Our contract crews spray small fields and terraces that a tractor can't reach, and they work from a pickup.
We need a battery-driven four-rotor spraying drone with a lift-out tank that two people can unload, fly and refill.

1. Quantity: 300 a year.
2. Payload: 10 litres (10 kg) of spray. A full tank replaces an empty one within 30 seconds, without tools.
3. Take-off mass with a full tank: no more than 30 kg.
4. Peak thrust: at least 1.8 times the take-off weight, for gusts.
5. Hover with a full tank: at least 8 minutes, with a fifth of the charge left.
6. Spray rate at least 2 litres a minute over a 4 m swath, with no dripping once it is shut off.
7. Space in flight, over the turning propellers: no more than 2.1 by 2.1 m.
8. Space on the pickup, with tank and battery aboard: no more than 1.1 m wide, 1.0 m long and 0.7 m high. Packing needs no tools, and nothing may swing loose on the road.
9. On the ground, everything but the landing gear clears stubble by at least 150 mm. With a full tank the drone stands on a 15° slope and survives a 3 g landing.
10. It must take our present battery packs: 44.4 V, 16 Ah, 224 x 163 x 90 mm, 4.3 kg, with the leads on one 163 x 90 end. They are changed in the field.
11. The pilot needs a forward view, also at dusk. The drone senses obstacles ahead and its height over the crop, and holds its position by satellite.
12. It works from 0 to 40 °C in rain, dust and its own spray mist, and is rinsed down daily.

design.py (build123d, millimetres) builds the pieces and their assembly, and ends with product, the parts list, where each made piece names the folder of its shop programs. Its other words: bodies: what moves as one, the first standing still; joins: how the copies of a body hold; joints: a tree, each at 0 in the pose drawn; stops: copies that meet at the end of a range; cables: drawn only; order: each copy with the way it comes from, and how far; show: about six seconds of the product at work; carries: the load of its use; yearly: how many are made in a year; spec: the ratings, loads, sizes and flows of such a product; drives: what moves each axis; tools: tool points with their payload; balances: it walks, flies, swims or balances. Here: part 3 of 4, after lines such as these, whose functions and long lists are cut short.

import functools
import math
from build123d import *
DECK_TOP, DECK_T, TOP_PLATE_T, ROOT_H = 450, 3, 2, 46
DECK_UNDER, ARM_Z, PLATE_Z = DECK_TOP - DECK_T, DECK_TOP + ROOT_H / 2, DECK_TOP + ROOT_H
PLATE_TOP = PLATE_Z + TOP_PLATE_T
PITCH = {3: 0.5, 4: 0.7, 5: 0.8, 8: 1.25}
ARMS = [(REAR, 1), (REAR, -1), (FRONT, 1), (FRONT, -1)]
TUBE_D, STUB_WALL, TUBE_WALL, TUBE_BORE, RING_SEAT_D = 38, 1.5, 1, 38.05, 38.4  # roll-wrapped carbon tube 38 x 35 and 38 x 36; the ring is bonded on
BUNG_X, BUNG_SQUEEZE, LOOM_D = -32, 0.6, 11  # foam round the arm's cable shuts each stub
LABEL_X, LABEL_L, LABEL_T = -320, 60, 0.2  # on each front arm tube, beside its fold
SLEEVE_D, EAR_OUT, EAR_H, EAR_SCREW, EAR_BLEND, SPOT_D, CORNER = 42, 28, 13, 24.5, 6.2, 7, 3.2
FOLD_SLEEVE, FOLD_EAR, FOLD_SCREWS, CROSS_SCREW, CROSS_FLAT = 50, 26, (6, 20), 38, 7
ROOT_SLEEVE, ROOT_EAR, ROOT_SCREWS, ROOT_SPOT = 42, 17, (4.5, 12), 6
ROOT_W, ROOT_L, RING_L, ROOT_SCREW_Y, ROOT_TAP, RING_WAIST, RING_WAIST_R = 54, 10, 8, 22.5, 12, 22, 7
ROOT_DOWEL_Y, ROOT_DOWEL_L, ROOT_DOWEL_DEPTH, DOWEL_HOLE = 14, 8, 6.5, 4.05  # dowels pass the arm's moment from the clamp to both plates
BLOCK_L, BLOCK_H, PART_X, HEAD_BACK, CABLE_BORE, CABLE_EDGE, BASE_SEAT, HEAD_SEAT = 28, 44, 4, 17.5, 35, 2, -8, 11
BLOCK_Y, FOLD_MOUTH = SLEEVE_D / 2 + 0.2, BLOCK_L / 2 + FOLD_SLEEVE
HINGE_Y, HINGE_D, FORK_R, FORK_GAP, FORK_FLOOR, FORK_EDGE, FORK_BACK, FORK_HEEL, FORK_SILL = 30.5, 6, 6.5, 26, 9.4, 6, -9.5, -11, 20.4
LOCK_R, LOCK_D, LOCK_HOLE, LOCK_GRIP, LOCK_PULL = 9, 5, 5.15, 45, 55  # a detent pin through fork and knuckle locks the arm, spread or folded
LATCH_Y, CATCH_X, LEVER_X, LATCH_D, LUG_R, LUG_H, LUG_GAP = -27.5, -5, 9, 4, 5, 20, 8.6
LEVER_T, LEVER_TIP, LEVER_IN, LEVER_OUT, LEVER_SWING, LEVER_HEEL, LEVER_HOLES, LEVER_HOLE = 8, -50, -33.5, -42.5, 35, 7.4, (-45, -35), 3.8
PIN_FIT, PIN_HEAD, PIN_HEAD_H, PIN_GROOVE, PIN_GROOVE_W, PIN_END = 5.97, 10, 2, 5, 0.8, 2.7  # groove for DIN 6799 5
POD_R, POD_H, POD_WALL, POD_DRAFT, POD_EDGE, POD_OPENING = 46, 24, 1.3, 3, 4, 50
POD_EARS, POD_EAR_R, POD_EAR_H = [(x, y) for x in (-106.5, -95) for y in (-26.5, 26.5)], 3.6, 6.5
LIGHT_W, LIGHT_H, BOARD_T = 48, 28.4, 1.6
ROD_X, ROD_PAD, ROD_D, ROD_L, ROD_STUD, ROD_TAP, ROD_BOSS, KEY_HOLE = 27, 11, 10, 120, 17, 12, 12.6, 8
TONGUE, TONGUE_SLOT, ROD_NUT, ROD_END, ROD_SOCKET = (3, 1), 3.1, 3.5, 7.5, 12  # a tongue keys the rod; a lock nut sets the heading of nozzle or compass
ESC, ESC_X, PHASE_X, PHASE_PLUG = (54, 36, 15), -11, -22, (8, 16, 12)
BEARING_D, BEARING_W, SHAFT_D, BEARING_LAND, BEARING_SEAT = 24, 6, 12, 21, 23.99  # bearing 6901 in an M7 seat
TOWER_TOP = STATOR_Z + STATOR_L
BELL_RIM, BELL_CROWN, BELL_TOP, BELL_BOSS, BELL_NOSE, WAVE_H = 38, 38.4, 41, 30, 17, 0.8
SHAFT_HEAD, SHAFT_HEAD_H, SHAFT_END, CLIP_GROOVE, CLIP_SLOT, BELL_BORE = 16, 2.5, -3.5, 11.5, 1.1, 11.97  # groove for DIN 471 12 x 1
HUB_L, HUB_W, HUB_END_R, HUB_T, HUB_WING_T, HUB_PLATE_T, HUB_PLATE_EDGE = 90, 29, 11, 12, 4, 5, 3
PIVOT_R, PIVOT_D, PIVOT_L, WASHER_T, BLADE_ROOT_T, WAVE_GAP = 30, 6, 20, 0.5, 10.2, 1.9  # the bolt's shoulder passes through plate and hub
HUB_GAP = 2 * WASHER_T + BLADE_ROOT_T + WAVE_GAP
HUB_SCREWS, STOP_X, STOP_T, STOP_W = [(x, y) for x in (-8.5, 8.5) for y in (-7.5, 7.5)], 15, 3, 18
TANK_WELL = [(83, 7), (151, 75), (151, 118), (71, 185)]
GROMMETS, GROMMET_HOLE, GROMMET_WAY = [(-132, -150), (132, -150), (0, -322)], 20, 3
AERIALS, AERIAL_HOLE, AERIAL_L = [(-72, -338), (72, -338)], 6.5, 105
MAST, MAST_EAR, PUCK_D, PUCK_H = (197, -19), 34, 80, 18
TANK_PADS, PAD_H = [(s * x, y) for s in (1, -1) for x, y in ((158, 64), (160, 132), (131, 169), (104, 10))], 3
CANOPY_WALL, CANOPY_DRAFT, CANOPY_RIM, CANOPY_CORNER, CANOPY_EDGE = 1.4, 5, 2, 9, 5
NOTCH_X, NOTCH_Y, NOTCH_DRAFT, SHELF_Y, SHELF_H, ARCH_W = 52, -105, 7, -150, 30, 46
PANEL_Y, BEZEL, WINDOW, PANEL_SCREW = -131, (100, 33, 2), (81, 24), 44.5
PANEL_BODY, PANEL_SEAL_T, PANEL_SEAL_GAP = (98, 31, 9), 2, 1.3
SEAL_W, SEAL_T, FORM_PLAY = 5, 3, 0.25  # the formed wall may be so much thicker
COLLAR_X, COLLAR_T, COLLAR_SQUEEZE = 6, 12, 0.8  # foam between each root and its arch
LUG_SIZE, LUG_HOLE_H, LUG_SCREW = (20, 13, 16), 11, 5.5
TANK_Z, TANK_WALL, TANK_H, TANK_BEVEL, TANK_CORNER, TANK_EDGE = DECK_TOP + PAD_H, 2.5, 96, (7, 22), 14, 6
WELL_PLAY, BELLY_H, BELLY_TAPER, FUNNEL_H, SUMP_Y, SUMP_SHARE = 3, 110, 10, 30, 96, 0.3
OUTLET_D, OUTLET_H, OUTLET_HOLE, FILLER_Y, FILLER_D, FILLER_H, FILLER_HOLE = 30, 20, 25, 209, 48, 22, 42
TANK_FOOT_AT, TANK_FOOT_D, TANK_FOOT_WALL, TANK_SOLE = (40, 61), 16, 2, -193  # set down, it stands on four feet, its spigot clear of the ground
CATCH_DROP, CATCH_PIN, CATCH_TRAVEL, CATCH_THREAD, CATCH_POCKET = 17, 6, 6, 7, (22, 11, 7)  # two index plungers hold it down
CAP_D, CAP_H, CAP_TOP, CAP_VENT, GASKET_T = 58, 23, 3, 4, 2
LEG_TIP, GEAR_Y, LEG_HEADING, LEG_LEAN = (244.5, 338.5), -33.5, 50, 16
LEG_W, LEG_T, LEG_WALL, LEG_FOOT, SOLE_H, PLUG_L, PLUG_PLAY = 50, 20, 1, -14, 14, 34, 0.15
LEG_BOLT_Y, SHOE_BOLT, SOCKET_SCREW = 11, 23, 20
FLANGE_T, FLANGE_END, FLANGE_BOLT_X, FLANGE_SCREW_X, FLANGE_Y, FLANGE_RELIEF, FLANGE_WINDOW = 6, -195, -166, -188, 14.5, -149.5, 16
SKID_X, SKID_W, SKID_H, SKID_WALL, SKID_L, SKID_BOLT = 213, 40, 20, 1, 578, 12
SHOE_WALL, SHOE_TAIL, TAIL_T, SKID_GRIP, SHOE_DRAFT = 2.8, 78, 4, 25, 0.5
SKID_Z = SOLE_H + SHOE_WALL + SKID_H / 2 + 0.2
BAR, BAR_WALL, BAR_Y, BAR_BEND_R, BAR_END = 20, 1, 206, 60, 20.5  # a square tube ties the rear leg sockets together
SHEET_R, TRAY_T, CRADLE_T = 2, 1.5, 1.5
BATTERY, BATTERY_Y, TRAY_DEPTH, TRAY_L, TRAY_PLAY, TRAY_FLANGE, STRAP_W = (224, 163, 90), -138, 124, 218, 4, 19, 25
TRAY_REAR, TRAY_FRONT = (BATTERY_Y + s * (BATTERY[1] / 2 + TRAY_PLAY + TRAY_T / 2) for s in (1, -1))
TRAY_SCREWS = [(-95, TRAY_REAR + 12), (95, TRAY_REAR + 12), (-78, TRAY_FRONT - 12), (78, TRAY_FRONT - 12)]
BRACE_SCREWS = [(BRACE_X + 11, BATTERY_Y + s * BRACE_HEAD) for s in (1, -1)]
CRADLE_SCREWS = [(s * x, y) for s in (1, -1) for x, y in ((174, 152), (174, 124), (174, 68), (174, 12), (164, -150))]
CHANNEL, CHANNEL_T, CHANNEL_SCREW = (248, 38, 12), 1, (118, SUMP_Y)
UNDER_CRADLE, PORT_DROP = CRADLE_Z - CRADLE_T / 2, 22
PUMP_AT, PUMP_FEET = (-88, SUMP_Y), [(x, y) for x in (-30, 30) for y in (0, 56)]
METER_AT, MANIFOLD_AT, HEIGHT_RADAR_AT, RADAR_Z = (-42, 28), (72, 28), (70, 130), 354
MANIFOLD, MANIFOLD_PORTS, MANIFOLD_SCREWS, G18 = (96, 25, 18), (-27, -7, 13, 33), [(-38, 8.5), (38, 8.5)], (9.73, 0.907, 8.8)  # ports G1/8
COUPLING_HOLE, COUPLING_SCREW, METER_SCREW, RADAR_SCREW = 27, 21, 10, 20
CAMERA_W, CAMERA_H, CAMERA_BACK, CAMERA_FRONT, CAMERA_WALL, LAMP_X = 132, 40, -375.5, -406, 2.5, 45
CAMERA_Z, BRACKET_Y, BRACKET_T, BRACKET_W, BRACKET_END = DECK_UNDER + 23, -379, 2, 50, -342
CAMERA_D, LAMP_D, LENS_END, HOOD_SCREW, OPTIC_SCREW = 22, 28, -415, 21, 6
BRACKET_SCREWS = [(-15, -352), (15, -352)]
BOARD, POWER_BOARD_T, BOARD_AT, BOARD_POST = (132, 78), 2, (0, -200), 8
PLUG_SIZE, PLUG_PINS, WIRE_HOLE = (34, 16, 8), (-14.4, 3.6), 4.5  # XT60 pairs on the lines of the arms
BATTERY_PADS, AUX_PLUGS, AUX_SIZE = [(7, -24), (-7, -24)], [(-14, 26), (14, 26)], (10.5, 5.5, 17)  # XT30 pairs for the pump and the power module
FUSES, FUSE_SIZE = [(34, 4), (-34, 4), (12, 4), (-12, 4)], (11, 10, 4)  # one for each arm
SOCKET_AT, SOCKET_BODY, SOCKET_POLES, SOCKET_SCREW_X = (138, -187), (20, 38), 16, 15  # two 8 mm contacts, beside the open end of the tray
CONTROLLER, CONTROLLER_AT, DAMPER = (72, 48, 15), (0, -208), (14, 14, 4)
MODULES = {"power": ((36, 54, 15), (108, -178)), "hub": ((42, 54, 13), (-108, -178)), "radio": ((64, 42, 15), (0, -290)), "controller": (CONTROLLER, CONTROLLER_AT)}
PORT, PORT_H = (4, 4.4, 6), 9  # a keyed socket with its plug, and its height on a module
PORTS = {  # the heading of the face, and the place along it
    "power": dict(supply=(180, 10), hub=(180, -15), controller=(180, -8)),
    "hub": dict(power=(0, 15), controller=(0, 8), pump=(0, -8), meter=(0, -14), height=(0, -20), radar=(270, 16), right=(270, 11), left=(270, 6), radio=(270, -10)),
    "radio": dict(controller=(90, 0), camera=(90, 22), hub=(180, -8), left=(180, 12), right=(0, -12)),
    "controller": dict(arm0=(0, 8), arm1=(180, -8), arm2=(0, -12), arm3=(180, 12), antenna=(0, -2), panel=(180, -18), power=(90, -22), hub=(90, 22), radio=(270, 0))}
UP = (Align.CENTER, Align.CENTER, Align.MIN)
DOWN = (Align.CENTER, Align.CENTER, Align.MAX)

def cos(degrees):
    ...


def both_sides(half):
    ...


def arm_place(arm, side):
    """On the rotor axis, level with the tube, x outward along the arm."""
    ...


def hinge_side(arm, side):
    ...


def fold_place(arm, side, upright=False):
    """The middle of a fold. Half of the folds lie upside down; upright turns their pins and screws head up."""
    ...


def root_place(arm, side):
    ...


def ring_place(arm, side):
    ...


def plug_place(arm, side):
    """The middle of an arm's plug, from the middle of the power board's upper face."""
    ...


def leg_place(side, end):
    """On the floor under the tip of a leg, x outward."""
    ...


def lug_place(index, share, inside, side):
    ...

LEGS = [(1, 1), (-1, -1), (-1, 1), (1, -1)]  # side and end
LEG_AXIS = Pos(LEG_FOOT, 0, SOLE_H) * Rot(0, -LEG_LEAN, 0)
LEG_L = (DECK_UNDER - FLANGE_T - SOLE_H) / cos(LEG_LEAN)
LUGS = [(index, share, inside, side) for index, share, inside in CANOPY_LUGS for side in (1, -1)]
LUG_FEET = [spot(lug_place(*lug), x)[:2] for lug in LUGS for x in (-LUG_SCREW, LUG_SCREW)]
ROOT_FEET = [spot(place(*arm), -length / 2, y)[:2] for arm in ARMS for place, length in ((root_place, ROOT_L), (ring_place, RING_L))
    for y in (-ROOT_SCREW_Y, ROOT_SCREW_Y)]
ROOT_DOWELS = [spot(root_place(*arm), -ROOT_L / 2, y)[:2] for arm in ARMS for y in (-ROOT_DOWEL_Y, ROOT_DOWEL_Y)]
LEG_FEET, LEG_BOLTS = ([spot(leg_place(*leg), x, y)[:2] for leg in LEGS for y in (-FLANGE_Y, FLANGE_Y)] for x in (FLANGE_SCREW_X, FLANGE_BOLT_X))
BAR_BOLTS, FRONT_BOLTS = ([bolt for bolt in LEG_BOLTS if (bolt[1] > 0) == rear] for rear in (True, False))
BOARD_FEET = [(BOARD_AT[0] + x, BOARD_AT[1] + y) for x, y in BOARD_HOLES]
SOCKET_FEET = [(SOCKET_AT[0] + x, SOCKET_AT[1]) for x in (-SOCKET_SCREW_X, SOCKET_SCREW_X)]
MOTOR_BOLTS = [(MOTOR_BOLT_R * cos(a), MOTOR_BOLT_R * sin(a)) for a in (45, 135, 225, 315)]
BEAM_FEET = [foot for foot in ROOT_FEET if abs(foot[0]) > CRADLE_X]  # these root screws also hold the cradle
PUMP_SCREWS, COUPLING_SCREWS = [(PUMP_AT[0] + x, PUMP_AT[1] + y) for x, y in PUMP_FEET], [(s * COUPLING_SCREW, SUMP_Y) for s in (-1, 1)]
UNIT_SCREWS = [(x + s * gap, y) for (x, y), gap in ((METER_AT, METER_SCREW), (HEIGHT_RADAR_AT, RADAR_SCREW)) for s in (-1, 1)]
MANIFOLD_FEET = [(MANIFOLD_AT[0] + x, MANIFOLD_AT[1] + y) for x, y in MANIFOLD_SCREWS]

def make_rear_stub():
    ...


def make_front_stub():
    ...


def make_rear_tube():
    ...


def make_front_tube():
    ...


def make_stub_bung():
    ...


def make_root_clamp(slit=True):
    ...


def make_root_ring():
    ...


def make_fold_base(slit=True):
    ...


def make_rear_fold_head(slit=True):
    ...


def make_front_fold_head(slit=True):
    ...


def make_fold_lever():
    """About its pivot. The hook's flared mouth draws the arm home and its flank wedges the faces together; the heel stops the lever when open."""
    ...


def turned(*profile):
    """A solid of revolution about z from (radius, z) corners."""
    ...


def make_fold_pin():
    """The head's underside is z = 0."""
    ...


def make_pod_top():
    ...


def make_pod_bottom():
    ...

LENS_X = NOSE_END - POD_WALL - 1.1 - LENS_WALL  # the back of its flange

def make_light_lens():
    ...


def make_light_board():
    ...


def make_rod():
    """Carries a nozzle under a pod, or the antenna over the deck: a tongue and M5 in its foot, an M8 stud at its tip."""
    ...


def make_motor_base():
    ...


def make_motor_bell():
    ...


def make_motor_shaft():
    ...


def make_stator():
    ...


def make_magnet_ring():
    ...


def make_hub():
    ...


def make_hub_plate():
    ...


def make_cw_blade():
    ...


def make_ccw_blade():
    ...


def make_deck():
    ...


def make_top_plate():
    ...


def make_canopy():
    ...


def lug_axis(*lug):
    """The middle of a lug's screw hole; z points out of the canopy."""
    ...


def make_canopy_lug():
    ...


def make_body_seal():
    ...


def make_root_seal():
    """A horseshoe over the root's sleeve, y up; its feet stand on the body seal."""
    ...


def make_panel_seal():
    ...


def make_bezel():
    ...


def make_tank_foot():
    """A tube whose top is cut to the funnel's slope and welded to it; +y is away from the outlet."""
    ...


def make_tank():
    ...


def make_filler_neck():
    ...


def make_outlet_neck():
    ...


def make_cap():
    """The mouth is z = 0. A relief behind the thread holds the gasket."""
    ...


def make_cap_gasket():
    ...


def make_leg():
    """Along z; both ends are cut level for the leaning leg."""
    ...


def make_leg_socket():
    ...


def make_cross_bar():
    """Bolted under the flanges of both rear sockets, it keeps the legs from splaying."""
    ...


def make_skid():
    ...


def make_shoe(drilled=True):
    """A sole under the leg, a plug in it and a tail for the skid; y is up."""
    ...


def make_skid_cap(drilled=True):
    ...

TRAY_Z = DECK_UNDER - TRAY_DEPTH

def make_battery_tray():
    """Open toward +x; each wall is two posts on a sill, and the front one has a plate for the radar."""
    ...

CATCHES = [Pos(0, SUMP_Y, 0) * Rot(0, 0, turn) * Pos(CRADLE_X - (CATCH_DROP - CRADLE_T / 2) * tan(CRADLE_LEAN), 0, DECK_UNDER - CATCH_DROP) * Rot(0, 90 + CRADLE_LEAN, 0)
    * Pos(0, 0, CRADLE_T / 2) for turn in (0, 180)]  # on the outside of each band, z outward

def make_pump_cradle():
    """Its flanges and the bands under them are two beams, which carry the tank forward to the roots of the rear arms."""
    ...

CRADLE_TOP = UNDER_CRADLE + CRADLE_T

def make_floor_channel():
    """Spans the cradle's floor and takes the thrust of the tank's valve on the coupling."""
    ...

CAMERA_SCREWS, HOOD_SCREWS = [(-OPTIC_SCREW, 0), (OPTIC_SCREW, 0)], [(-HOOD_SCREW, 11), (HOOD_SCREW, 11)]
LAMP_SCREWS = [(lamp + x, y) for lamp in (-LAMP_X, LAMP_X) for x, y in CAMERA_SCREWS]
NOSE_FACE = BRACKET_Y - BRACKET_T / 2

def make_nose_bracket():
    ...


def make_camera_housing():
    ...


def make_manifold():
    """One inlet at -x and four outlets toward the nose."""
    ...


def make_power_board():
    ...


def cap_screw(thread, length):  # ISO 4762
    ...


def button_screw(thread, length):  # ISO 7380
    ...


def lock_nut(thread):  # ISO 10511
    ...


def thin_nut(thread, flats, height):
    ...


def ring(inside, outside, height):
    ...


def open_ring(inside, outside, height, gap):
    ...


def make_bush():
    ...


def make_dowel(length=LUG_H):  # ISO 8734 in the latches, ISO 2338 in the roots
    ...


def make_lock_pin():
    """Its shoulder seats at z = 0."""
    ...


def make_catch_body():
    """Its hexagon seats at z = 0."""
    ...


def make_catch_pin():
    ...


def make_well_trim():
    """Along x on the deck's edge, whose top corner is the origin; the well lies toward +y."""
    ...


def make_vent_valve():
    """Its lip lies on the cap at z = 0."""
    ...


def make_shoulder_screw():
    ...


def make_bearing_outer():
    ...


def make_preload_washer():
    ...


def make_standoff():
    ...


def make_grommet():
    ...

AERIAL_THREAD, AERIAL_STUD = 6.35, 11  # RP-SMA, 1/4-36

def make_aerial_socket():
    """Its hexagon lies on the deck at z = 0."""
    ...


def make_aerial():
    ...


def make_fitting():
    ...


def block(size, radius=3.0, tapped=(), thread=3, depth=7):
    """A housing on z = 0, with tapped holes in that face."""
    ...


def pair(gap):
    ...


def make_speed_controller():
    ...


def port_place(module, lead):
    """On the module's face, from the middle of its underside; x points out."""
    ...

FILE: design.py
def make_module(module):
    with BuildPart() as part:
        add(block(MODULES[module][0]))
        with Locations(*[port_place(module, lead) for lead in PORTS[module]]):
            Box(2 * PORT[0], *PORT[1:])
    return part.part


def make_nozzle():
    """On the tip of a drop rod, z down the spray: hose inlet at -x, drip valve at +x."""
    with BuildPart() as part:
        add(turned((4, 0), (8, 0), (8, 34), (12, 34), (12, 46), (6.5, 46), (5, 54), (0.6, 54), (0.6, 30), (3, 30), (3, 20), (0, 20), (0, ROD_SOCKET),
            (4, ROD_SOCKET)))
        with Locations(Pos(6, 0, 23) * Rot(0, 90, 0)):
            Cylinder(7.5, 9, align=UP)
        with Locations(Pos(13, 0, 23) * Rot(0, 90, 0)):
            Cylinder(11, 12, align=UP)
        with Locations(Pos(-5, 0, 23) * Rot(0, -90, 0)):
            Cylinder(7, 20, align=UP)
            Cylinder(4.1, 20, align=UP, mode=Mode.SUBTRACT)
            Cylinder(2.5, 8, mode=Mode.SUBTRACT)
    return part.part


HOSE_DROP = TUBE_D / 2 + 8


def make_hose_clip(flat=False):
    """Stuck under a tube that lies along x, or under a plate."""
    with BuildPart() as part:
        with BuildSketch(Plane.YZ):
            with Locations((0, -TUBE_D / 2)):
                Rectangle(14, 6)
            with Locations((0, -HOSE_DROP)):
                Circle(6)
                Circle(4.1, mode=Mode.SUBTRACT)
                Rectangle(6, 8, align=(Align.CENTER, Align.MAX), mode=Mode.SUBTRACT)
            if flat:
                Rectangle(TUBE_D, TUBE_D, mode=Mode.SUBTRACT)
            else:
                Circle(TUBE_D / 2 + 0.03, mode=Mode.SUBTRACT)
        extrude(amount=8, both=True)
    return part.part


def make_fold_label():
    """Stuck over the upper half of a tube that lies along x."""
    inside = TUBE_D / 2 + 0.03
    with BuildPart() as part:
        with BuildSketch(Plane.YZ):
            Circle(inside + LABEL_T)
            Circle(inside, mode=Mode.SUBTRACT)
            Rectangle(2 * TUBE_D, TUBE_D, align=(Align.CENTER, Align.MIN), mode=Mode.INTERSECT)
        extrude(amount=LABEL_L)
    return part.part


def make_antenna():
    with BuildPart() as part:
        Cylinder(PUCK_D / 2, PUCK_H, align=UP)
        fillet(part.edges().sort_by(Axis.Z)[-1], 8)
        chamfer(part.edges().sort_by(Axis.Z)[0], 3)
        Cylinder(4, ROD_SOCKET, align=UP, mode=Mode.SUBTRACT)
    return part.part


VALVE_CUP, VALVE_FLOOR, SPIGOT_D, SPIGOT_L = 16, 6, 14, 22
OUTLET_Z = TANK_Z - BELLY_H - FUNNEL_H - OUTLET_H


def make_tank_valve():
    """Screwed on the outlet, whose end is z = 0; its strainer stands up into the tank."""
    with BuildPart() as part:
        add(turned((4.5, -VALVE_FLOOR - SPIGOT_L), (SPIGOT_D / 2 - 1, -VALVE_FLOOR - SPIGOT_L), (SPIGOT_D / 2, 2 - VALVE_FLOOR - SPIGOT_L),
            (SPIGOT_D / 2, -VALVE_FLOOR), (19, -VALVE_FLOOR), (19, VALVE_CUP),
                   (OUTLET_D / 2, VALVE_CUP), (OUTLET_D / 2, 0), (9, 0), (9, 40), (0, 40), (0, 38), (7.5, 38), (7.5, -2), (4.5, -2)))
        with Locations((0, 0, 20)):
            with PolarLocations(8, 6):
                Box(6, 4, 32, mode=Mode.SUBTRACT)
    return part.part


COUPLING_TOP = OUTLET_Z - VALVE_FLOOR - 4 - UNDER_CRADLE  # room for the tank's tolerance and sag


def make_coupling():
    """Under the cradle; it takes the tank's spigot, and has its outlet at -x."""
    with BuildPart() as part:
        with BuildSketch():
            SlotCenterToCenter(2 * COUPLING_SCREW, 16)
            Circle(17)
        extrude(amount=-7)
        add(turned((0, -PORT_DROP - 10), (13, -PORT_DROP - 10), (13, COUPLING_TOP), (0, COUPLING_TOP)))
        with Locations(Pos(0, 0, -PORT_DROP) * Rot(0, -90, 0)):
            Cylinder(9.5, 28, align=UP)
            Cylinder(6.1, 28, align=UP, mode=Mode.SUBTRACT)
        add(turned((0, -PORT_DROP - 6.5), (SPIGOT_D / 2 + 0.05, -PORT_DROP - 6.5), (SPIGOT_D / 2 + 0.05, COUPLING_TOP - 4), (11, COUPLING_TOP),
            (0, COUPLING_TOP)), mode=Mode.SUBTRACT)
        with Locations(*pair(COUPLING_SCREW)):
            Cylinder(1.5, 7, align=DOWN, mode=Mode.SUBTRACT)
    return part.part


PUMP_AXIS, PUMP_OUT = -28, (-12, -32, -12)


def make_pump():
    """123 x 76 x 52, hung by its feet at z = 0; the head is at -y, with the inlet at +x."""
    with BuildPart() as part:
        with BuildSketch():
            with Locations(*[(0, y) for _, y in PUMP_FEET[:2]]):
                SlotCenterToCenter(2 * PUMP_FEET[-1][0], 16)
        extrude(amount=-9)
        with BuildSketch(Plane.XZ.offset(22)):
            with Locations((0, PUMP_AXIS)):
                RectangleRounded(54, 48, 10)
        extrude(amount=-46)
        with Locations(Pos(0, 24, PUMP_AXIS) * Rot(-90, 0, 0)):
            Cylinder(24, 67, align=UP)
        with Locations(Pos(0, 6, PUMP_AXIS) * Rot(-90, 0, 0)):
            Cylinder(13, 85, align=UP, mode=Mode.SUBTRACT)
        with Locations(Pos(27, 0, -PORT_DROP) * Rot(0, 90, 0)):
            Cylinder(9.5, 11, align=UP)
            Cylinder(6.1, 11, align=UP, mode=Mode.SUBTRACT)
        with Locations(Pos(PUMP_OUT) * Rot(-90, 0, 0)):
            Cylinder(7, 10, align=UP)
            Cylinder(4.1, 10, align=UP, mode=Mode.SUBTRACT)
        with Locations(*PUMP_FEET):
            Cylinder(2, 9, align=DOWN, mode=Mode.SUBTRACT)
    return part.part


def make_pump_rotor():
    with BuildPart() as part:
        add(turned((0, 0), (4, 0), (4, 22), (12.95, 22), (12.95, 28), (4, 28), (4, 38), (12.5, 38), (12.5, 72), (4, 72), (4, 76), (12.95, 76), (12.95, 81.8),
            (0, 81.8)))
        with Locations((2, 0, 4)):  # the eccentric
            Cylinder(9, 10, align=UP)
    return part.part


def make_flow_meter():
    with BuildPart() as part:
        add(block((32, 28, PORT_DROP + 8), 4, pair(METER_SCREW)))
        with Locations(Pos(0, 0, MANIFOLD[2] / 2) * Rot(0, 90, 0)):
            Cylinder(7, 56)
            with Locations((0, 0, 22), (0, 0, -22)):
                Cylinder(4.1, 12, mode=Mode.SUBTRACT)
        with Locations(*pair(METER_SCREW)):
            Cylinder(1.5, 7, align=UP, mode=Mode.SUBTRACT)
    return part.part


def make_battery():
    with BuildPart() as part:
        Box(*BATTERY, align=UP)
        fillet(part.edges(), 5)
    return part.part


STRAP_T = 1.2


def make_battery_strap():
    height = BATTERY[2] + TRAY_T
    with BuildPart() as part:
        with BuildSketch(Plane.XZ):
            RectangleRounded(BATTERY[0] + 2 * STRAP_T, height + 2 * STRAP_T, 4)
            RectangleRounded(BATTERY[0], height, 4 - STRAP_T, mode=Mode.SUBTRACT)
        extrude(amount=STRAP_W / 2, both=True)
    return part.part


SOCKET_DROP, SOCKET_RISE, MAIN_PLUG_L = 8, 12, 22


def make_battery_socket():
    """Its flange lies on the deck, its mouth looks down through it; each side has a window for a latch."""
    with BuildPart() as part:
        add(block((2 * SOCKET_SCREW_X + 9, 12, 7), 3, pair(SOCKET_SCREW_X)))
        add(block((SOCKET_BODY[0] + 4, SOCKET_BODY[1] + 4, 2), 4))
        with BuildSketch(Plane.XY.offset(-SOCKET_DROP)):
            RectangleRounded(*SOCKET_BODY, CORNER)
        extrude(amount=SOCKET_DROP + SOCKET_RISE)
        with Locations((0, 0, -SOCKET_DROP)):
            Box(SOCKET_BODY[0] - 4, SOCKET_BODY[1] - 4, SOCKET_DROP + 6, align=UP, mode=Mode.SUBTRACT)
            with Locations((0, 0, 2)):
                Box(8, SOCKET_BODY[1], 2.5, align=UP, mode=Mode.SUBTRACT)
    return part.part


def make_battery_plug():
    width, length = SOCKET_BODY[0] - 4.1, SOCKET_BODY[1] - 4.1
    with BuildPart() as part:
        Box(width, length, SOCKET_DROP + 5.5, align=UP)
        with BuildSketch():
            RectangleRounded(*SOCKET_BODY, CORNER)
        extrude(amount=-MAIN_PLUG_L)
        with BuildSketch(Plane.YZ):  # two barbs on latches, which finger and thumb press in
            Polygon(*both_sides([(length / 2 + 0.6, 2.05), (length / 2, 4.3)]), align=None)
        extrude(amount=3.5, both=True)
    return part.part


def make_display():
    """Hangs under its seal at z = 0; its glass stands up through the window."""
    with BuildPart() as part:
        Box(*PANEL_BODY, align=DOWN)
        with BuildSketch():
            RectangleRounded(WINDOW[0] - 0.8, WINDOW[1] - 0.8, CORNER + 0.5)
        extrude(amount=PANEL_SEAL_GAP + CANOPY_WALL + 1)
        with Locations(*pair(PANEL_SCREW)):
            Cylinder(1.5, 7, align=DOWN, mode=Mode.SUBTRACT)
    return part.part


def make_camera():
    length, body = NOSE_FACE - LENS_END, CAMERA_D / 2
    with BuildPart() as part:
        add(turned((0, 0), (body, 0), (body, length - 1), (body - 1, length), (7, length), (7, length - 1), (0, length - 0.2)))
        with Locations(*CAMERA_SCREWS):
            Cylinder(1.5, 7, align=UP, mode=Mode.SUBTRACT)
    return part.part


def make_lamp():
    length, body = NOSE_FACE - CAMERA_FRONT, LAMP_D / 2
    with BuildPart() as part:
        with BuildSketch(Plane.XZ):
            with BuildLine():
                Polyline((3, length + 2.3), (0, length + 2.3), (0, 0), (body, 0), (body, length))
                RadiusArc((body, length), (3, length + 2.3), -42)
            make_face()
        revolve(axis=Axis.Z)
        with Locations(*CAMERA_SCREWS):
            Cylinder(1.5, 7, align=UP, mode=Mode.SUBTRACT)
    return part.part


FLIP, ALONG_X, FORWARD = Rot(180, 0, 0), Rot(0, 90, 0), Rot(90, 0, 0)
MOTOR_Z = POD_H
HUB_Z, BLADE_Z = MOTOR_Z + BELL_TOP, WAVE_GAP + WASHER_T + BLADE_ROOT_T / 2
BOARD_Z = DECK_TOP + BOARD_POST
CLIP_AT, STUB_CLIP_AT, DECK_CLIPS = -230, -560, [(x, y) for x in (58, -58) for y in (-90, -195)]
POD = [arm_place(*arm) for arm in ARMS]
FOLD = [fold_place(*arm) for arm in ARMS]
HEAD_UP = [fold_place(*arm, upright=True) for arm in ARMS]
MOTOR = [place * Pos(0, 0, MOTOR_Z) for place in POD]
HUB = [place * Rot(0, 0, 90) * Pos(0, 0, HUB_Z) for place in POD]
PIVOTS = [place * Rot(0, 0, turn) * Pos(PIVOT_R, 0, HUB_T) for place in HUB for turn in (0, 180)]
CLOCKWISE, ANTICLOCKWISE = (1, 2), (0, 3)
CLAMP_X = [s * (FOLD_MOUTH - back) for s in (-1, 1) for back in FOLD_SCREWS]
LEG = [leg_place(*leg) for leg in LEGS]
SKID_ENDS = [Pos(side * SKID_X, GEAR_Y + end * (SKID_L / 2 - SKID_BOLT), 0) for side, end in LEGS]
ARM_PLUGS = [Pos(*BOARD_AT, BOARD_Z + POWER_BOARD_T) * plug_place(*arm) for arm in ARMS]
NOSE = Pos(0, NOSE_FACE, CAMERA_Z) * FORWARD
MANIFOLD_PLACE = Pos(*MANIFOLD_AT, UNDER_CRADLE - MANIFOLD[2] / 2)
FITTINGS = [*(MANIFOLD_PLACE * Pos(x, -MANIFOLD[1] / 2, 0) * FORWARD for x in MANIFOLD_PORTS), MANIFOLD_PLACE * Pos(-MANIFOLD[0] / 2, 0, 0) * Rot(0, -90, 0)]
PUMP = Pos(*PUMP_AT, UNDER_CRADLE)
BATTERY_CUSHIONS = [Pos(0, TRAY_FRONT + TRAY_T / 2, RADAR_Z - 1) * Rot(-90, 0, 0), Pos(0, TRAY_REAR - TRAY_T / 2, TRAY_Z + 13) * FORWARD]
RADAR = Pos(0, TRAY_FRONT - TRAY_T / 2, RADAR_Z) * FORWARD
CAP_Z = TANK_Z + TANK_H + FILLER_H + GASKET_T - 0.3 - (CAP_H - CAP_TOP)
BAR_Z, PANEL_Z = DECK_UNDER - FLANGE_T - BAR / 2, DECK_TOP + SHELF_H - CANOPY_WALL - PANEL_SEAL_GAP
ROD_TIPS = [place * Pos(0, 0, ROD_L) for place in (*(pod * Pos(ROD_X, 0, -POD_H) * FLIP for pod in POD), Pos(*MAST, DECK_TOP))]
TANK_FEET = [Pos(x, SUMP_Y, TANK_Z + TANK_SOLE) * Rot(0, 0, turn) * Pos(0, TANK_FOOT_AT[1], 0) for x in (-TANK_FOOT_AT[0], TANK_FOOT_AT[0]) for turn in (0, 180)]
TRIMS = [Pos(*((Vector(a) + Vector(b)) / 2)) * Pos(0, 0, DECK_TOP) * Rot(0, 0, math.degrees(math.atan2(b[1] - a[1], b[0] - a[0])))
    for a, b in zip(both_sides(TANK_WELL)[::2], both_sides(TANK_WELL)[1::2])]
MODULE_AT = {module: Pos(*place, PLATE_TOP + DAMPER[2] * (module == "controller")) for module, (_, place) in MODULES.items()}
LUG_SEAT = LUG_SIZE[1] / 2 * cos(CANOPY_DRAFT)


def on_stub(arm, side):
    return arm_place(arm, side) * Pos(-arm["end"], 0, 0) * Rot(-hinge_side(arm, side) * arm["roll"], 0, 0)


def in_head(arm, side):
    return arm_place(arm, side) * Pos(HEAD_SEAT - arm["fold"], 0, 0) * Rot(-hinge_side(arm, side) * arm["roll"], 0, 0)


def copies(shape, places):
    return [place * shape for place in places]


def at(points, z, turn=Pos()):
    return [Pos(x, y, z) * turn for x, y in points]


def each(places, *steps):
    return [place * step for place in places for step in steps]

if __name__ == "__main__":
    rod, blade_washer = make_rod(), ring(6.4, 18, WASHER_T)
    assembly = Compound(children=[
        Pos(0, 0, DECK_UNDER) * make_deck(),  # Deck-1
        Pos(0, 0, PLATE_Z) * make_top_plate(),  # Top plate-1
        *copies(make_root_clamp(), [root_place(*arm) for arm in ARMS]),  # Root clamp
        *copies(make_root_ring(), [ring_place(*arm) for arm in ARMS]),  # Root ring
        *copies(make_dowel(ROOT_DOWEL_L), at(ROOT_DOWELS, DECK_UNDER)),  # Deck dowel
        *copies(make_dowel(ROOT_DOWEL_L), at(ROOT_DOWELS, PLATE_TOP - ROOT_DOWEL_L)),  # Plate dowel
        *copies(button_screw(3, 10), [root_place(*arm) * Pos(-ROOT_L / 2, ROOT_W / 2, 0) * Rot(-90, 0, 0) for arm in ARMS]),  # Stub screw
        *copies(button_screw(4, 12), [Pos(*foot, DECK_UNDER - CRADLE_T * (foot in BEAM_FEET)) * FLIP for foot in ROOT_FEET]),  # Deck screw
        *copies(button_screw(4, 12), at(ROOT_FEET, PLATE_TOP)),  # Plate screw
        *copies(cap_screw(3, 12), [root_place(*arm) * Pos(ROOT_SLEEVE - back, EAR_SCREW, EAR_H / 2) for arm in ARMS for back in ROOT_SCREWS]),  # Root screw
        *copies(make_rear_stub(), [on_stub(*arm) for arm in ARMS[:2]]),  # Rear stub
        *copies(make_front_stub(), [on_stub(*arm) for arm in ARMS[2:]]),  # Front stub
        *copies(make_stub_bung(), each(FOLD, Pos(BUNG_X, 0, 0) * ALONG_X)),  # Stub bung
        *copies(make_fold_base(), FOLD),  # Fold base
        *copies(make_rear_fold_head(), FOLD[:2]),  # Rear fold head
        *copies(make_front_fold_head(), FOLD[2:]),  # Front fold head
        *copies(make_bush(), each(FOLD, Pos(PART_X, HINGE_Y, -FORK_GAP / 2), Pos(PART_X, HINGE_Y, FORK_GAP / 2) * FLIP)),  # Fold bush
        *copies(make_fold_pin(), [up(PART_X, HINGE_Y, BLOCK_H / 2) for up in HEAD_UP]),  # Fold pin
        *copies(open_ring(PIN_GROOVE, 11, 0.7, 4.1), [up(PART_X, HINGE_Y, -BLOCK_H / 2 - 0.85) for up in HEAD_UP]),  # Pin clip
        *copies(make_dowel(), each(FOLD, Pos(CATCH_X, LATCH_Y, -LUG_H / 2))),  # Catch pin
        *copies(make_lock_pin(), [up(PART_X - LOCK_R, HINGE_Y, BLOCK_H / 2) for up in HEAD_UP]),  # Lock pin
        *copies(make_fold_lever(), each(FOLD, Pos(LEVER_X, LATCH_Y, -LUG_GAP / 2))),  # Fold lever
        *copies(ring(4.3, 9, 0.5), each(FOLD, Pos(LEVER_X, LATCH_Y, LEVER_T - LUG_GAP / 2 + 0.05))),  # Lever spring
        *copies(make_dowel(), each(FOLD, Pos(LEVER_X, LATCH_Y, -LUG_H / 2))),  # Lever pin
        *copies(cap_screw(3, 18), [up(x, EAR_SCREW, EAR_H / 2) for up in HEAD_UP for x in CLAMP_X]),  # Clamp screw
        *copies(lock_nut(3), [up(x, EAR_SCREW, -EAR_H / 2) * FLIP for up in HEAD_UP for x in CLAMP_X]),  # Clamp nut
        *copies(button_screw(3, 5), [up(x, 0, BLOCK_H / 2) for up in HEAD_UP for x in (-CROSS_SCREW, CROSS_SCREW)]),  # Cross screw
        *copies(make_rear_tube(), [in_head(*arm) for arm in ARMS[:2]]),  # Rear arm tube
        *copies(make_front_tube(), [in_head(*arm) for arm in ARMS[2:]]),  # Front arm tube
        *copies(make_hose_clip(), each(POD, Pos(CLIP_AT, 0, 0)) + each(POD[:2], Pos(STUB_CLIP_AT, 0, 0))),  # Hose clip
        *copies(make_hose_clip(flat=True), at(DECK_CLIPS, DECK_UNDER + TUBE_D / 2, Rot(0, 0, 90))),  # Deck clip
        *copies(make_fold_label(), each(POD[2:], Pos(LABEL_X, 0, 0))),  # Fold label
        *copies(make_pod_top(), POD),  # Pod top
        *copies(make_pod_bottom(), each(POD, FLIP)),  # Pod bottom
        *copies(cap_screw(3, 12), each(POD, *at(POD_EARS, POD_EAR_H))),  # Pod screw
        *copies(make_light_lens(), each(POD, Pos(LENS_X, 0, 0) * ALONG_X)),  # Light lens
        *copies(make_light_board(), each(POD, Pos(LENS_X - BOARD_T - 0.05, 0, 0) * ALONG_X)),  # Light board
        *copies(make_speed_controller(), each(POD, Pos(ESC_X, 0, POD_WALL - POD_H))),  # Speed controller
        *copies(rod, each(POD, Pos(ROD_X, 0, -POD_H) * FLIP)),  # Drop rod
        *copies(button_screw(5, 20), each(POD, Pos(ROD_X, 0, ROD_PAD - POD_H))),  # Rod screw
        *copies(thin_nut(8, 13, ROD_END - ROD_NUT), each(ROD_TIPS, Pos(0, 0, ROD_NUT))),  # Rod nut
        *copies(make_nozzle(), each(ROD_TIPS[:4], Pos(0, 0, ROD_END))),  # Nozzle
        *copies(make_motor_base(), MOTOR),  # Motor base
        *copies(cap_screw(4, 55), each(POD, *at(MOTOR_BOLTS, -POD_H, FLIP))),  # Motor bolt
        *copies(make_stator(), MOTOR),  # Stator
        *copies(make_bearing_outer(), each(MOTOR, Pos(), Pos(0, 0, TOWER_TOP - BEARING_W))),  # Bearing outer ring
        *copies(ring(SHAFT_D, 15.8, BEARING_W), each(MOTOR, Pos(), Pos(0, 0, TOWER_TOP - BEARING_W))),  # Bearing inner ring
        *copies(make_motor_shaft(), MOTOR),  # Motor shaft
        *copies(make_preload_washer(), each(MOTOR, Pos(0, 0, TOWER_TOP))),  # Preload washer
        *copies(open_ring(CLIP_GROOVE, 15.2, 1, 3.3), each(MOTOR, Pos(0, 0, -1.02))),  # Shaft circlip
        *copies(make_motor_bell(), [place * Rot(0, 0, 90) for place in MOTOR]),  # Motor bell
        *copies(make_magnet_ring(), MOTOR),  # Magnet ring
        *copies(make_hub(), HUB),  # Hub
        *copies(cap_screw(3, 18), each(HUB, *at(HUB_SCREWS, HUB_T))),  # Hub screw
        *copies(make_hub_plate(), each(HUB, Pos(0, 0, HUB_T + HUB_GAP))),  # Hub plate
        *copies(make_shoulder_screw(), each(PIVOTS, Pos(0, 0, -HUB_WING_T))),  # Blade bolt
        *copies(ring(5.3, 10, 1), each(PIVOTS, Pos(0, 0, -HUB_WING_T - 1))),  # Bolt washer
        *copies(lock_nut(5), each(PIVOTS, Pos(0, 0, -HUB_WING_T - 1) * FLIP)),  # Blade nut
        *copies(blade_washer, each(PIVOTS, Pos(0, 0, WAVE_GAP), Pos(0, 0, HUB_GAP - WASHER_T))),  # Blade washer
        *copies(ring(7, 10, WAVE_GAP), PIVOTS),  # Blade spring
        *copies(make_cw_blade(), each([PIVOTS[2 * k + j] for k in CLOCKWISE for j in (0, 1)], Pos(0, 0, BLADE_Z))),  # Clockwise blade
        *copies(make_ccw_blade(), each([PIVOTS[2 * k + j] for k in ANTICLOCKWISE for j in (0, 1)], Pos(0, 0, BLADE_Z))),  # Anticlockwise blade
        *copies(make_leg_socket(), LEG),  # Leg socket
        *copies(button_screw(4, 8), at(LEG_FEET, DECK_TOP)),  # Socket screw
        *copies(button_screw(4, 16), at(FRONT_BOLTS, DECK_TOP)),  # Socket bolt
        *copies(lock_nut(4), at(FRONT_BOLTS, DECK_UNDER - FLANGE_T, FLIP)),  # Socket nut
        Pos(0, 0, BAR_Z) * make_cross_bar(),  # Cross bar-1
        *copies(ring(4.3, 8, BAR - 2 * BAR_WALL), at(BAR_BOLTS, BAR_Z - BAR / 2 + BAR_WALL)),  # Bar spacer
        *copies(button_screw(4, 35), at(BAR_BOLTS, DECK_TOP)),  # Bar screw
        *copies(lock_nut(4), at(BAR_BOLTS, BAR_Z - BAR / 2, FLIP)),  # Bar nut
        *copies(make_leg(), each(LEG, LEG_AXIS)),  # Leg
        *copies(button_screw(4, 8), each(LEG, *[LEG_AXIS * Pos(-LEG_T / 2, y, LEG_L - SOCKET_SCREW) * Rot(0, -90, 0) for y in (-LEG_BOLT_Y, LEG_BOLT_Y)])),  # Leg screw
        *copies(make_shoe(), each(LEG, FORWARD)),  # Shoe
        *copies(button_screw(4, 25), each(LEG, *[LEG_AXIS * Pos(LEG_T / 2, y, SHOE_BOLT) * ALONG_X for y in (-LEG_BOLT_Y, LEG_BOLT_Y)])),  # Shoe bolt
        *copies(lock_nut(4), each(LEG, *[LEG_AXIS * Pos(-LEG_T / 2, y, SHOE_BOLT) * Rot(0, -90, 0) for y in (-LEG_BOLT_Y, LEG_BOLT_Y)])),  # Shoe nut
        *copies(make_skid(), at([(SKID_X, GEAR_Y), (-SKID_X, GEAR_Y)], SKID_Z)),  # Skid
        *copies(make_skid_cap(), [Pos(side * SKID_X, GEAR_Y + end * SKID_L / 2, SKID_Z) * Rot(end * 90, 0, 0) for side, end in LEGS]),  # Skid cap
        *copies(ring(4.3, 8, SKID_H - 2 * SKID_WALL), each(SKID_ENDS, Pos(0, 0, SKID_Z - SKID_H / 2 + SKID_WALL))),  # Skid spacer
        *copies(button_screw(4, 35), each(SKID_ENDS, Pos(0, 0, 2 * SKID_Z - SOLE_H))),  # Skid bolt
        *copies(lock_nut(4), each(SKID_ENDS, Pos(0, 0, SOLE_H - TAIL_T + 0.05) * FLIP)),  # Skid nut
        make_battery_tray(),  # Battery tray-1
        *copies(button_screw(4, 10), at(TRAY_SCREWS, DECK_TOP)),  # Tray screw
        *copies(lock_nut(4), at(TRAY_SCREWS, DECK_UNDER - TRAY_T, FLIP)),  # Tray nut
        *copies(button_screw(3, 10), at(BRACE_SCREWS, DECK_TOP)),  # Brace screw
        *copies(lock_nut(3), at(BRACE_SCREWS, DECK_UNDER - TRAY_T, FLIP)),  # Brace nut
        Pos(0, BATTERY_Y, TRAY_Z) * make_battery(),  # Battery-1
        *copies(block((110, 16, TRAY_PLAY), 1), BATTERY_CUSHIONS),  # Battery pad
        Pos(0, BATTERY_Y, TRAY_Z + (BATTERY[2] - TRAY_T) / 2) * make_battery_strap(),  # Battery strap-1
        Pos(*SOCKET_AT, DECK_TOP) * make_battery_socket(),  # Battery socket-1
        *copies(button_screw(3, 8), at(SOCKET_FEET, DECK_UNDER, FLIP)),  # Plug screw
        Pos(*SOCKET_AT, DECK_TOP - SOCKET_DROP) * make_battery_plug(),  # Battery plug-1
        RADAR * block((96, 56, 20), 6, pair(RADAR_SCREW)),  # Forward radar-1
        *copies(button_screw(3, 6), each([RADAR], *at(pair(RADAR_SCREW), -TRAY_T, FLIP))),  # Radar screw
        make_pump_cradle(),  # Pump cradle-1
        *copies(button_screw(3, 10), at(CRADLE_SCREWS, DECK_TOP)),  # Cradle screw
        *copies(lock_nut(3), at(CRADLE_SCREWS, DECK_UNDER - CRADLE_T, FLIP)),  # Cradle nut
        make_floor_channel(),  # Floor channel-1
        Pos(*CHANNEL_SCREW, CRADLE_TOP + CHANNEL_T) * button_screw(3, 8),  # Channel screw-1
        Pos(*CHANNEL_SCREW, UNDER_CRADLE) * FLIP * lock_nut(3),  # Channel nut-1
        *copies(make_catch_body(), CATCHES),  # Tank catch
        *copies(make_catch_pin(), CATCHES),  # Tank catch pin
        *copies(thin_nut(10, 13, 3), each(CATCHES, Pos(0, 0, -CRADLE_T) * FLIP)),  # Tank catch nut
        PUMP * make_pump(),  # Pump-1
        PUMP * Pos(0, 6.1, PUMP_AXIS) * Rot(-90, 0, 0) * make_pump_rotor(),  # Pump rotor-1
        *copies(button_screw(4, 10), [Pos(x, y, CRADLE_TOP + CHANNEL_T * (y == SUMP_Y)) for x, y in PUMP_SCREWS]),  # Pump screw
        Pos(0, SUMP_Y, UNDER_CRADLE) * make_coupling(),  # Tank coupling-1
        Pos(*METER_AT, UNDER_CRADLE) * FLIP * make_flow_meter(),  # Flow meter-1
        Pos(*HEIGHT_RADAR_AT, UNDER_CRADLE) * FLIP * block((60, 44, 18), 5, pair(RADAR_SCREW)),  # Height radar-1
        *copies(button_screw(3, 6), at(UNIT_SCREWS, CRADLE_TOP)),  # Unit screw
        *copies(button_screw(3, 8), at(COUPLING_SCREWS, CRADLE_TOP + CHANNEL_T)),  # Coupling screw
        MANIFOLD_PLACE * make_manifold(),  # Manifold-1
        *copies(make_fitting(), FITTINGS),  # Hose fitting
        *copies(cap_screw(3, 25), at(MANIFOLD_FEET, CRADLE_TOP)),  # Manifold screw
        *copies(lock_nut(3), at(MANIFOLD_FEET, UNDER_CRADLE - MANIFOLD[2], FLIP)),  # Manifold nut
        *copies(turned((0, 0), (5, 0), (4.5, -PAD_H), (0, -PAD_H)), at(TANK_PADS, DECK_TOP, FLIP)),  # Tank pad
        *copies(make_well_trim(), TRIMS),  # Well trim
        Pos(0, 0, TANK_Z) * make_tank(),  # Tank-1
        *copies(make_tank_foot(), TANK_FEET),  # Tank foot
        Pos(0, FILLER_Y, TANK_Z + TANK_H) * make_filler_neck(),  # Filler neck-1
        Pos(0, SUMP_Y, OUTLET_Z + OUTLET_H) * FLIP * make_outlet_neck(),  # Outlet neck-1
        Pos(0, FILLER_Y, CAP_Z) * make_cap(),  # Cap-1
        Pos(0, FILLER_Y, CAP_Z + CAP_H - CAP_TOP - GASKET_T) * make_cap_gasket(),  # Cap gasket-1
        Pos(0, FILLER_Y, CAP_Z + CAP_H) * make_vent_valve(),  # Vent valve-1
        Pos(0, SUMP_Y, OUTLET_Z) * make_tank_valve(),  # Tank valve-1
        *copies(make_standoff(), at(BOARD_FEET, DECK_TOP)),  # Standoff
        *copies(button_screw(3, 6), at(BOARD_FEET, DECK_UNDER, FLIP)),  # Standoff screw
        Pos(*BOARD_AT, BOARD_Z) * make_power_board(),  # Power board-1
        *copies(button_screw(3, 5), at(BOARD_FEET, BOARD_Z + POWER_BOARD_T)),  # Board screw
        *copies(block(PLUG_SIZE, 1.5), ARM_PLUGS),  # Arm plug
        *copies(block(AUX_SIZE, 1), each([Pos(*BOARD_AT, BOARD_Z)], *at(AUX_PLUGS, POWER_BOARD_T))),  # Small plug
        *copies(block(FUSE_SIZE, 1), each([Pos(*BOARD_AT, BOARD_Z)], *at(FUSES, POWER_BOARD_T))),  # Arm fuse
        *copies(make_grommet(), [Pos(x, y, DECK_TOP) * Rot(0, 0, 45 * (x == 0)) for x, y in GROMMETS]),  # Grommet
        *copies(block(DAMPER, 1), at([(CONTROLLER_AT[0] + x, CONTROLLER_AT[1] + y) for x in (-27, 27) for y in (-15, 15)], PLATE_TOP)),  # Damper
        MODULE_AT["controller"] * make_module("controller"),  # Flight controller-1
        MODULE_AT["power"] * make_module("power"),  # Power module-1
        MODULE_AT["hub"] * make_module("hub"),  # CAN hub-1
        MODULE_AT["radio"] * make_module("radio"),  # Radio-1
        *copies(make_aerial_socket(), at(AERIALS, DECK_TOP)),  # Aerial socket
        *copies(thin_nut(AERIAL_THREAD, 8, 2), at(AERIALS, DECK_UNDER, FLIP)),  # Aerial nut
        *copies(make_aerial(), at(AERIALS, DECK_TOP - AERIAL_STUD + 5, FLIP)),  # Aerial
        Pos(*MAST, DECK_TOP) * rod,  # Antenna mast-1
        Pos(*MAST, DECK_UNDER) * FLIP * button_screw(5, 12),  # Mast screw-1
        ROD_TIPS[4] * Pos(0, 0, ROD_END) * make_antenna(),  # Antenna-1
        make_nose_bracket(),  # Nose bracket-1
        *copies(button_screw(4, 10), at(BRACKET_SCREWS, DECK_TOP)),  # Bracket screw
        *copies(lock_nut(4), at(BRACKET_SCREWS, DECK_UNDER - BRACKET_T, FLIP)),  # Bracket nut
        NOSE * make_camera(),  # Camera-1
        *copies(make_lamp(), each([NOSE], *at(pair(LAMP_X), 0))),  # Lamp
        *copies(button_screw(3, 8), each([NOSE], *at(CAMERA_SCREWS, -BRACKET_T, FLIP))),  # Camera screw
        *copies(button_screw(3, 8), each([NOSE], *at(LAMP_SCREWS, -BRACKET_T, FLIP))),  # Lamp screw
        Pos(0, CAMERA_FRONT, CAMERA_Z) * FORWARD * Rot(0, 180, 0) * make_camera_housing(),  # Camera housing-1
        *copies(button_screw(2.9, 9.5), each([NOSE], *at(HOOD_SCREWS, -BRACKET_T, FLIP))),  # Housing screw
        Pos(0, 0, DECK_TOP) * make_body_seal(),  # Body seal-1
        *copies(make_root_seal(), [root_place(*arm) * Plane.YZ.offset(COLLAR_X).location for arm in ARMS]),  # Root seal
        *copies(make_canopy_lug(), [lug_place(*lug) for lug in LUGS]),  # Canopy lug
        *copies(button_screw(3, 10), at(LUG_FEET, DECK_UNDER, FLIP)),  # Lug screw
        Pos(0, 0, DECK_TOP) * make_canopy(),  # Canopy-1
        *copies(button_screw(4, 16), [lug_axis(*lug) * Pos(0, 0, LUG_SEAT + (CANOPY_WALL + 0.1 + FORM_PLAY if lug[2] > 0 else 0)) for lug in LUGS]),  # Canopy screw
        Pos(0, PANEL_Y, DECK_TOP + SHELF_H + FORM_PLAY) * make_bezel(),  # Bezel-1
        Pos(0, PANEL_Y, PANEL_Z) * make_panel_seal(),  # Panel seal-1
        Pos(0, PANEL_Y, PANEL_Z) * make_display(),  # Status panel-1
        *copies(button_screw(3, 10), at([(x, PANEL_Y) for x, _ in pair(PANEL_SCREW)], DECK_TOP + SHELF_H + FORM_PLAY + BEZEL[2])),  # Bezel screw
    ])


CARBON, ALLOY, STRONG, SHEET = "G10 laminate", "aluminium 6061-T6", "aluminium 7075-T6", "aluminium 5052-H32"
GREY, ANODISED, DARK, BLACK, ORANGE, WEAVE = "#55565a paint", "#55565a anodised aluminium", "#38383b plastic", "#1d1d1f plastic", "#f2683c plastic", "#46454b plastic"


def made(material, finish, folder=None, **more):
    return {"folder": folder, "material": material, "finish": finish, **more}


def unit(name, material, finish, grams, *threads, **more):
    return {"bought": name, "material": material, "finish": finish, "grams": grams, **({"threads": list(threads)} if threads else {}), **more}


def thread(d, pitch, x, y, start, end, male=False):
    return {"male": male, "d": d, "pitch": pitch, "from": [x, y, start], "to": [x, y, end]}


def tapped(points, start, end, d=3):
    return [thread(d, PITCH[d], x, y, start, end) for x, y in points]


def carbon(section, finish, grams):
    return unit(f"roll-wrapped carbon fibre tube {section}, 3K twill, cut to length and drilled", "carbon fibre", finish, grams)


MOTOR_KIT = "frameless brushless outrunner motor 8120, 100 rpm/V, 52 V, 60 A peak"
PUMP_UNIT = "brushless motor with driver and diaphragm pump head, for 12S to 14S packs, 36 to 60 V, 60 W, 5 L/min, 3.5 bar, IP67, 12 and 8 mm push-in ports"
TANK_CATCH = "short index plunger M10x1, pin 6, travel 6, with rest position, stainless"
ROD_THREADS = [thread(5, PITCH[5], 0, 0, -TONGUE[1], ROD_TAP), thread(8, PITCH[8], 0, 0, ROD_L + 2.5, ROD_L + ROD_STUD, True)]
SMA_PITCH = 0.706
FASTENERS = {  # every screw in a tapped hole is set with medium threadlocker, and every nut but the rod nut locks itself
    "ISO7380 M3x5": ["Cross screw", "Board screw"], "ISO7380 M3x6": ["Radar screw", "Unit screw", "Standoff screw"],
    "ISO7380 M3x8": ["Plug screw", "Camera screw", "Lamp screw", "Coupling screw", "Channel screw"],
    "ISO7380 M3x10": ["Cradle screw", "Brace screw", "Stub screw", "Lug screw", "Bezel screw"],
    "ISO7380 M4x8": ["Leg screw", "Socket screw"], "ISO7380 M4x10": ["Tray screw", "Pump screw", "Bracket screw"],
    "ISO7380 M4x12": ["Deck screw", "Plate screw"], "ISO7380 M4x16": ["Canopy screw", "Socket bolt"], "ISO7380 M4x25": ["Shoe bolt"],
    "ISO7380 M4x35": ["Skid bolt", "Bar screw"], "ISO7380 M5x12": ["Mast screw"], "ISO7380 M5x20": ["Rod screw"], "ISO4762 M3x12": ["Root screw", "Pod screw"],
    "ISO4762 M3x18": ["Clamp screw", "Hub screw"], "ISO4762 M3x25": ["Manifold screw"], "ISO4762 M4x55": ["Motor bolt"],
    "TAPPING 2.9x9.5": ["Housing screw"], "ISO10511 M3": ["Clamp nut", "Cradle nut", "Brace nut", "Channel nut", "Manifold nut"],
    "ISO10511 M4": ["Shoe nut", "Skid nut", "Tray nut", "Bracket nut", "Socket nut", "Bar nut"], "ISO7040 M5": ["Blade nut"], "ISO4035 M8": ["Rod nut"],
    "ISO7089 M5": ["Bolt washer"], "ISO2338 4x8": ["Deck dowel", "Plate dowel"], "DIN137 M4": ["Lever spring"],
    "DIN6799 5": ["Pin clip"]}
PIECES = {
    "Deck": made(CARBON, WEAVE), "Top plate": made(STRONG, ANODISED), "Skid": carbon("40 x 20 x 1", "#5b5a60 plastic", 100),
    "Rear stub": carbon("38 x 35, ground to 38 -0.1", "#6b6972 plastic", 79), "Front stub": carbon("38 x 35, ground to 38 -0.1", "#6b6972 plastic", 43),
    "Rear arm tube": carbon("38 x 36, ground to 38 -0.1", "#6b6972 plastic", 71), "Front arm tube": carbon("38 x 36, ground to 38 -0.1", "#6b6972 plastic", 57),
    **{name: made(ALLOY, ANODISED) for name in ("Root clamp", "Root ring", "Canopy lug", "Motor base", "Motor bell", "Hub")},
    **{name: made(STRONG, ANODISED) for name in ("Fold base", "Rear fold head", "Front fold head", "Fold lever")},
    "Hub plate": made(ALLOY, "#262628 anodised aluminium"), "Fold pin": made("stainless steel 420", "stainless steel"),
    "Motor shaft": made("stainless steel 303", "stainless steel"),
    "Pod top": made("aluminium A380", GREY), "Pod bottom": made("aluminium A380", GREY), "Light lens": made("PC", "#606165 plastic"),
    "Light board": made("FR4", "green plastic"), "Power board": made("FR4", "green plastic"),
    "Drop rod": made(ALLOY, ANODISED, "rod", threads=ROD_THREADS), "Antenna mast": made(ALLOY, ANODISED, "rod", threads=ROD_THREADS),
    "Clockwise blade": made("PA6-GF30", "#6c6c6e plastic"), "Anticlockwise blade": made("PA6-GF30", "#6c6c6e plastic"),
    "Leg": made("aluminium 6063-T6", ANODISED), "Leg socket": made("aluminium 6063-T6", ANODISED), "Shoe": made("PA6-GF30", BLACK),
    "Skid cap": made("PA6-GF30", BLACK), "Cross bar": made("aluminium 6061-T4", ANODISED), "Floor channel": made(SHEET, GREY),
    "Battery tray": made(SHEET, GREY), "Pump cradle": made(SHEET, GREY), "Nose bracket": made(SHEET, GREY), "Manifold": made("acetal (POM)", BLACK),
    "Camera housing": made("ASA", "#4a4a4c plastic"),
    **{name: made("HDPE", "#f6f7f0 plastic") for name in ("Tank", "Tank foot", "Filler neck", "Outlet neck")},
    "Cap": made("acetal (POM)", "#77777b plastic", threads=[thread(FILLER_D, 3, 0, 0, 0, CAP_H - CAP_TOP - 5)]),
    "Cap gasket": made("rubber FKM", "black rubber"),
    "Canopy": made("ASA", ORANGE), "Bezel": made("ASA", ORANGE), "Body seal": made("foam", "black rubber"),
    **{name: made("foam", "black rubber") for name in ("Root seal", "Stub bung", "Panel seal")},  # closed-cell EPDM
    **{name: {"bought": code, "finish": "stainless steel"} for code, names in FASTENERS.items() for name in names},
    "Bearing outer ring": {"bought": "BEARING 6901"}, "Bearing inner ring": {"bought": "BEARING 6901"}, "Tank pad": {"bought": "FOOT 10x3"},
    "Stator": unit(MOTOR_KIT, "copper", "copper", 320), "Magnet ring": unit(MOTOR_KIT, "steel", GREY, 140),
    "Fold bush": unit("flanged plain bush 6 x 8 x 10, flange 12, sintered bronze", "sintered bronze", "bronze", 1.9),
    **{name: unit("hardened dowel pin 4 m6 x 20, stainless C1, 460 to 560 HV, ISO 8734", "stainless steel 420", "stainless steel", 1.97)
       for name in ("Catch pin", "Lever pin")},
    "Lock pin": unit("detent pin 5 x 45 with ring, stainless, 12 kN double shear", "stainless steel 304", "stainless steel", 10),
    "Tank catch": unit(TANK_CATCH, "stainless steel 303", "stainless steel", 6, thread(10, 1, 0, 0, 0, -CATCH_THREAD, True)),
    "Tank catch pin": unit(TANK_CATCH, "stainless steel pin with a pa6 knob", BLACK, 8),
    "Tank catch nut": unit("panel nut M10x1, 13 across flats, 3 high", "stainless steel", "stainless steel", 1.6, thread(10, 1, 0, 0, 0, 3)),
    "Well trim": unit("EPDM edge trim for 3 mm plate, 40 long", "rubber EPDM", "black rubber", 1.4),
    "Bar spacer": unit("aluminium round spacer M4 x 18, plain, outside 8", "aluminium", "aluminium", 1.7),
    "Preload washer": unit("wave spring washer 12 x 18 x 0.2, for 12 mm shaft, 25 N", "spring steel", "bright steel", 0.216, flexible=True),
    "Shaft circlip": unit("shaft circlip DIN 471 12 x 1, groove 11.5 x 1.1", "spring steel", "blackened spring steel", 0.5, flexible=True),
    "Blade bolt": unit("shoulder screw 6 x 20, M5, ISO 7379, 12.9", "alloy steel 12.9", "blackened steel", 8.2, thread(5, PITCH[5], 0, 0, -2.4, -9.5, True)),
    "Blade washer": unit("plastic shim washer 6.4 x 18 x 0.5, nylon", "PA6", BLACK, 0.13),
    "Blade spring": unit("crest-to-crest wave spring 7 x 10, free length 4, 18 N at 1.9", "stainless steel", "stainless steel", 0.2),

    "Skid spacer": unit("round spacer M4 x 18, bore 4.3, outside 8, nylon", "PA6", BLACK, 0.7),
    "Vent valve": unit("snap-in duckbill valve, FKM, for a 4 mm hole in a 3 mm wall", "rubber FKM", "black rubber", 0.3, flexible=True),
    "Speed controller": unit("potted brushless speed controller, field-oriented, 52 V, 80 A, with current limit, short-circuit cut-off, MR60 motor plug and 12 V light output",
    "aluminium", BLACK, 60),
    "Nozzle": unit("flat fan spray nozzle 110-015 with drip valve and 8 mm push-in inlet", "PP", BLACK, 22, thread(8, PITCH[8], 0, 0, 0, ROD_SOCKET)),
    "Hose clip": unit("self-adhesive hose clip for 8 mm hose on 38 mm tube", "PA6", BLACK, 2),
    "Deck clip": unit("self-adhesive hose clip for 8 mm hose", "PA6", BLACK, 2),
    "Battery": unit("lithium polymer pack 12S 44.4 V 16 Ah 15C, 30C for 10 s, with 250 A fuse, protection board and thermistor", "lithium cells", DARK, 4300),
    "Battery pad": unit("self-adhesive EVA foam strip 110 x 16 x 4", "foam", "black rubber", 0.6),
    "Battery strap": unit("hook-and-loop battery strap 25 x 750", "fabric", "black fabric", 14, flexible=True),
    "Battery socket": unit("two-pole anti-spark panel socket, keyed, 8 mm contacts at 16 pitch, 150 A, 300 A peak, with its 8 AWG tails", "PA6", "#e2b81e plastic", 32,
    *tapped(pair(SOCKET_SCREW_X), 0, 7)),
    "Battery plug": unit("two-pole anti-spark cable plug with latches, keyed, 8 mm contacts at 16 pitch, 150 A, 300 A peak", "PA6", "#e2b81e plastic", 26),
    "Arm plug": unit("XT60 board socket with its cable plug, 60 A", "PA6", "#e2b81e plastic", 8),
    "Small plug": unit("XT30 board socket with its cable plug, 15 A", "PA6", "#e2b81e plastic", 2),
    "Arm fuse": unit("surface-mount board fuse 80 A, 75 V DC", "ceramic", "#f6f7f0 plastic", 1.5),
    "Fold label": unit("printed and laminated polyester label 60 x 60: take the arm's weight before drawing the pin, hold it until the pin is back in",
    "PET", "#e2b81e plastic", 1, flexible=True),
    "Forward radar": unit("obstacle radar 24 GHz, CAN, 9 to 28 V, 3 W, IP67", "PC", DARK, 80, *tapped(pair(RADAR_SCREW), 0, 7)),
    "Height radar": unit("height radar, CAN, 12 V, 1.5 W, IP67", "PC", DARK, 48, *tapped(pair(RADAR_SCREW), 0, 7)),
    "Pump": unit(PUMP_UNIT, "PA6-GF30", BLACK, 300, *tapped(PUMP_FEET, 0, -9, 4)), "Pump rotor": unit(PUMP_UNIT, "steel", "steel", 90),
    "Flow meter": unit("turbine flow meter 0.3 to 6 L/min, 5 to 24 V, 8 mm push-in ports", "acetal", BLACK, 30, *tapped(pair(METER_SCREW), 0, 7)),
    "Tank coupling": unit("self-closing blind-mate coupling socket that floats 1.5, with FKM seals, 14 mm, 12 mm push-in outlet", "acetal", BLACK, 38,
    *tapped(pair(COUPLING_SCREW), 0, -7)),
    "Tank valve": unit("self-closing tank outlet M30 x 2 with strainer and FKM seals", "acetal", BLACK, 26, thread(OUTLET_D, 2, 0, 0, 0, VALVE_CUP)),
    "Hose fitting": unit("push-in water fitting G1/8, 8 mm tube, straight, FKM seals, 10 bar", "acetal", BLACK, 5, thread(G18[0], G18[1], 0, 0, 0, -6, True)),
    "Standoff": unit("hexagon standoff M3 x 8, female-female, 5.5 across flats, brass", "brass", "brass", 1.41,
    *(thread(3, PITCH[3], 0, 0, end, BOARD_POST / 2) for end in (0, BOARD_POST))),
    "Grommet": unit("split push-in EPDM grommet with four ways for 2.5 to 3.5 mm leads, for a 20 mm hole in 3 mm plate", "rubber EPDM", "black rubber", 3, flexible=True),
    "Damper": unit("self-adhesive gel damping pad 14 x 14 x 4", "silicone", "#3a6fb0 plastic", 1),
    "Flight controller": unit("agricultural flight controller with three IMUs and barometer, 5 V 5 W", "aluminium", "#2b3138 paint", 87),
    "Power module": unit("power module 11 to 60 V in, 5 V 3 A and 12 V 4 A out, with voltage sensing", "aluminium", BLACK, 42),
    "CAN hub": unit("CAN hub with 12 V distribution, lamp switch, pump and flow meter ports", "ABS", BLACK, 32),
    "Radio": unit("radio and video link 2.4 GHz, 12 V 4 W, with camera input and two aerial ports", "aluminium", BLACK, 58),
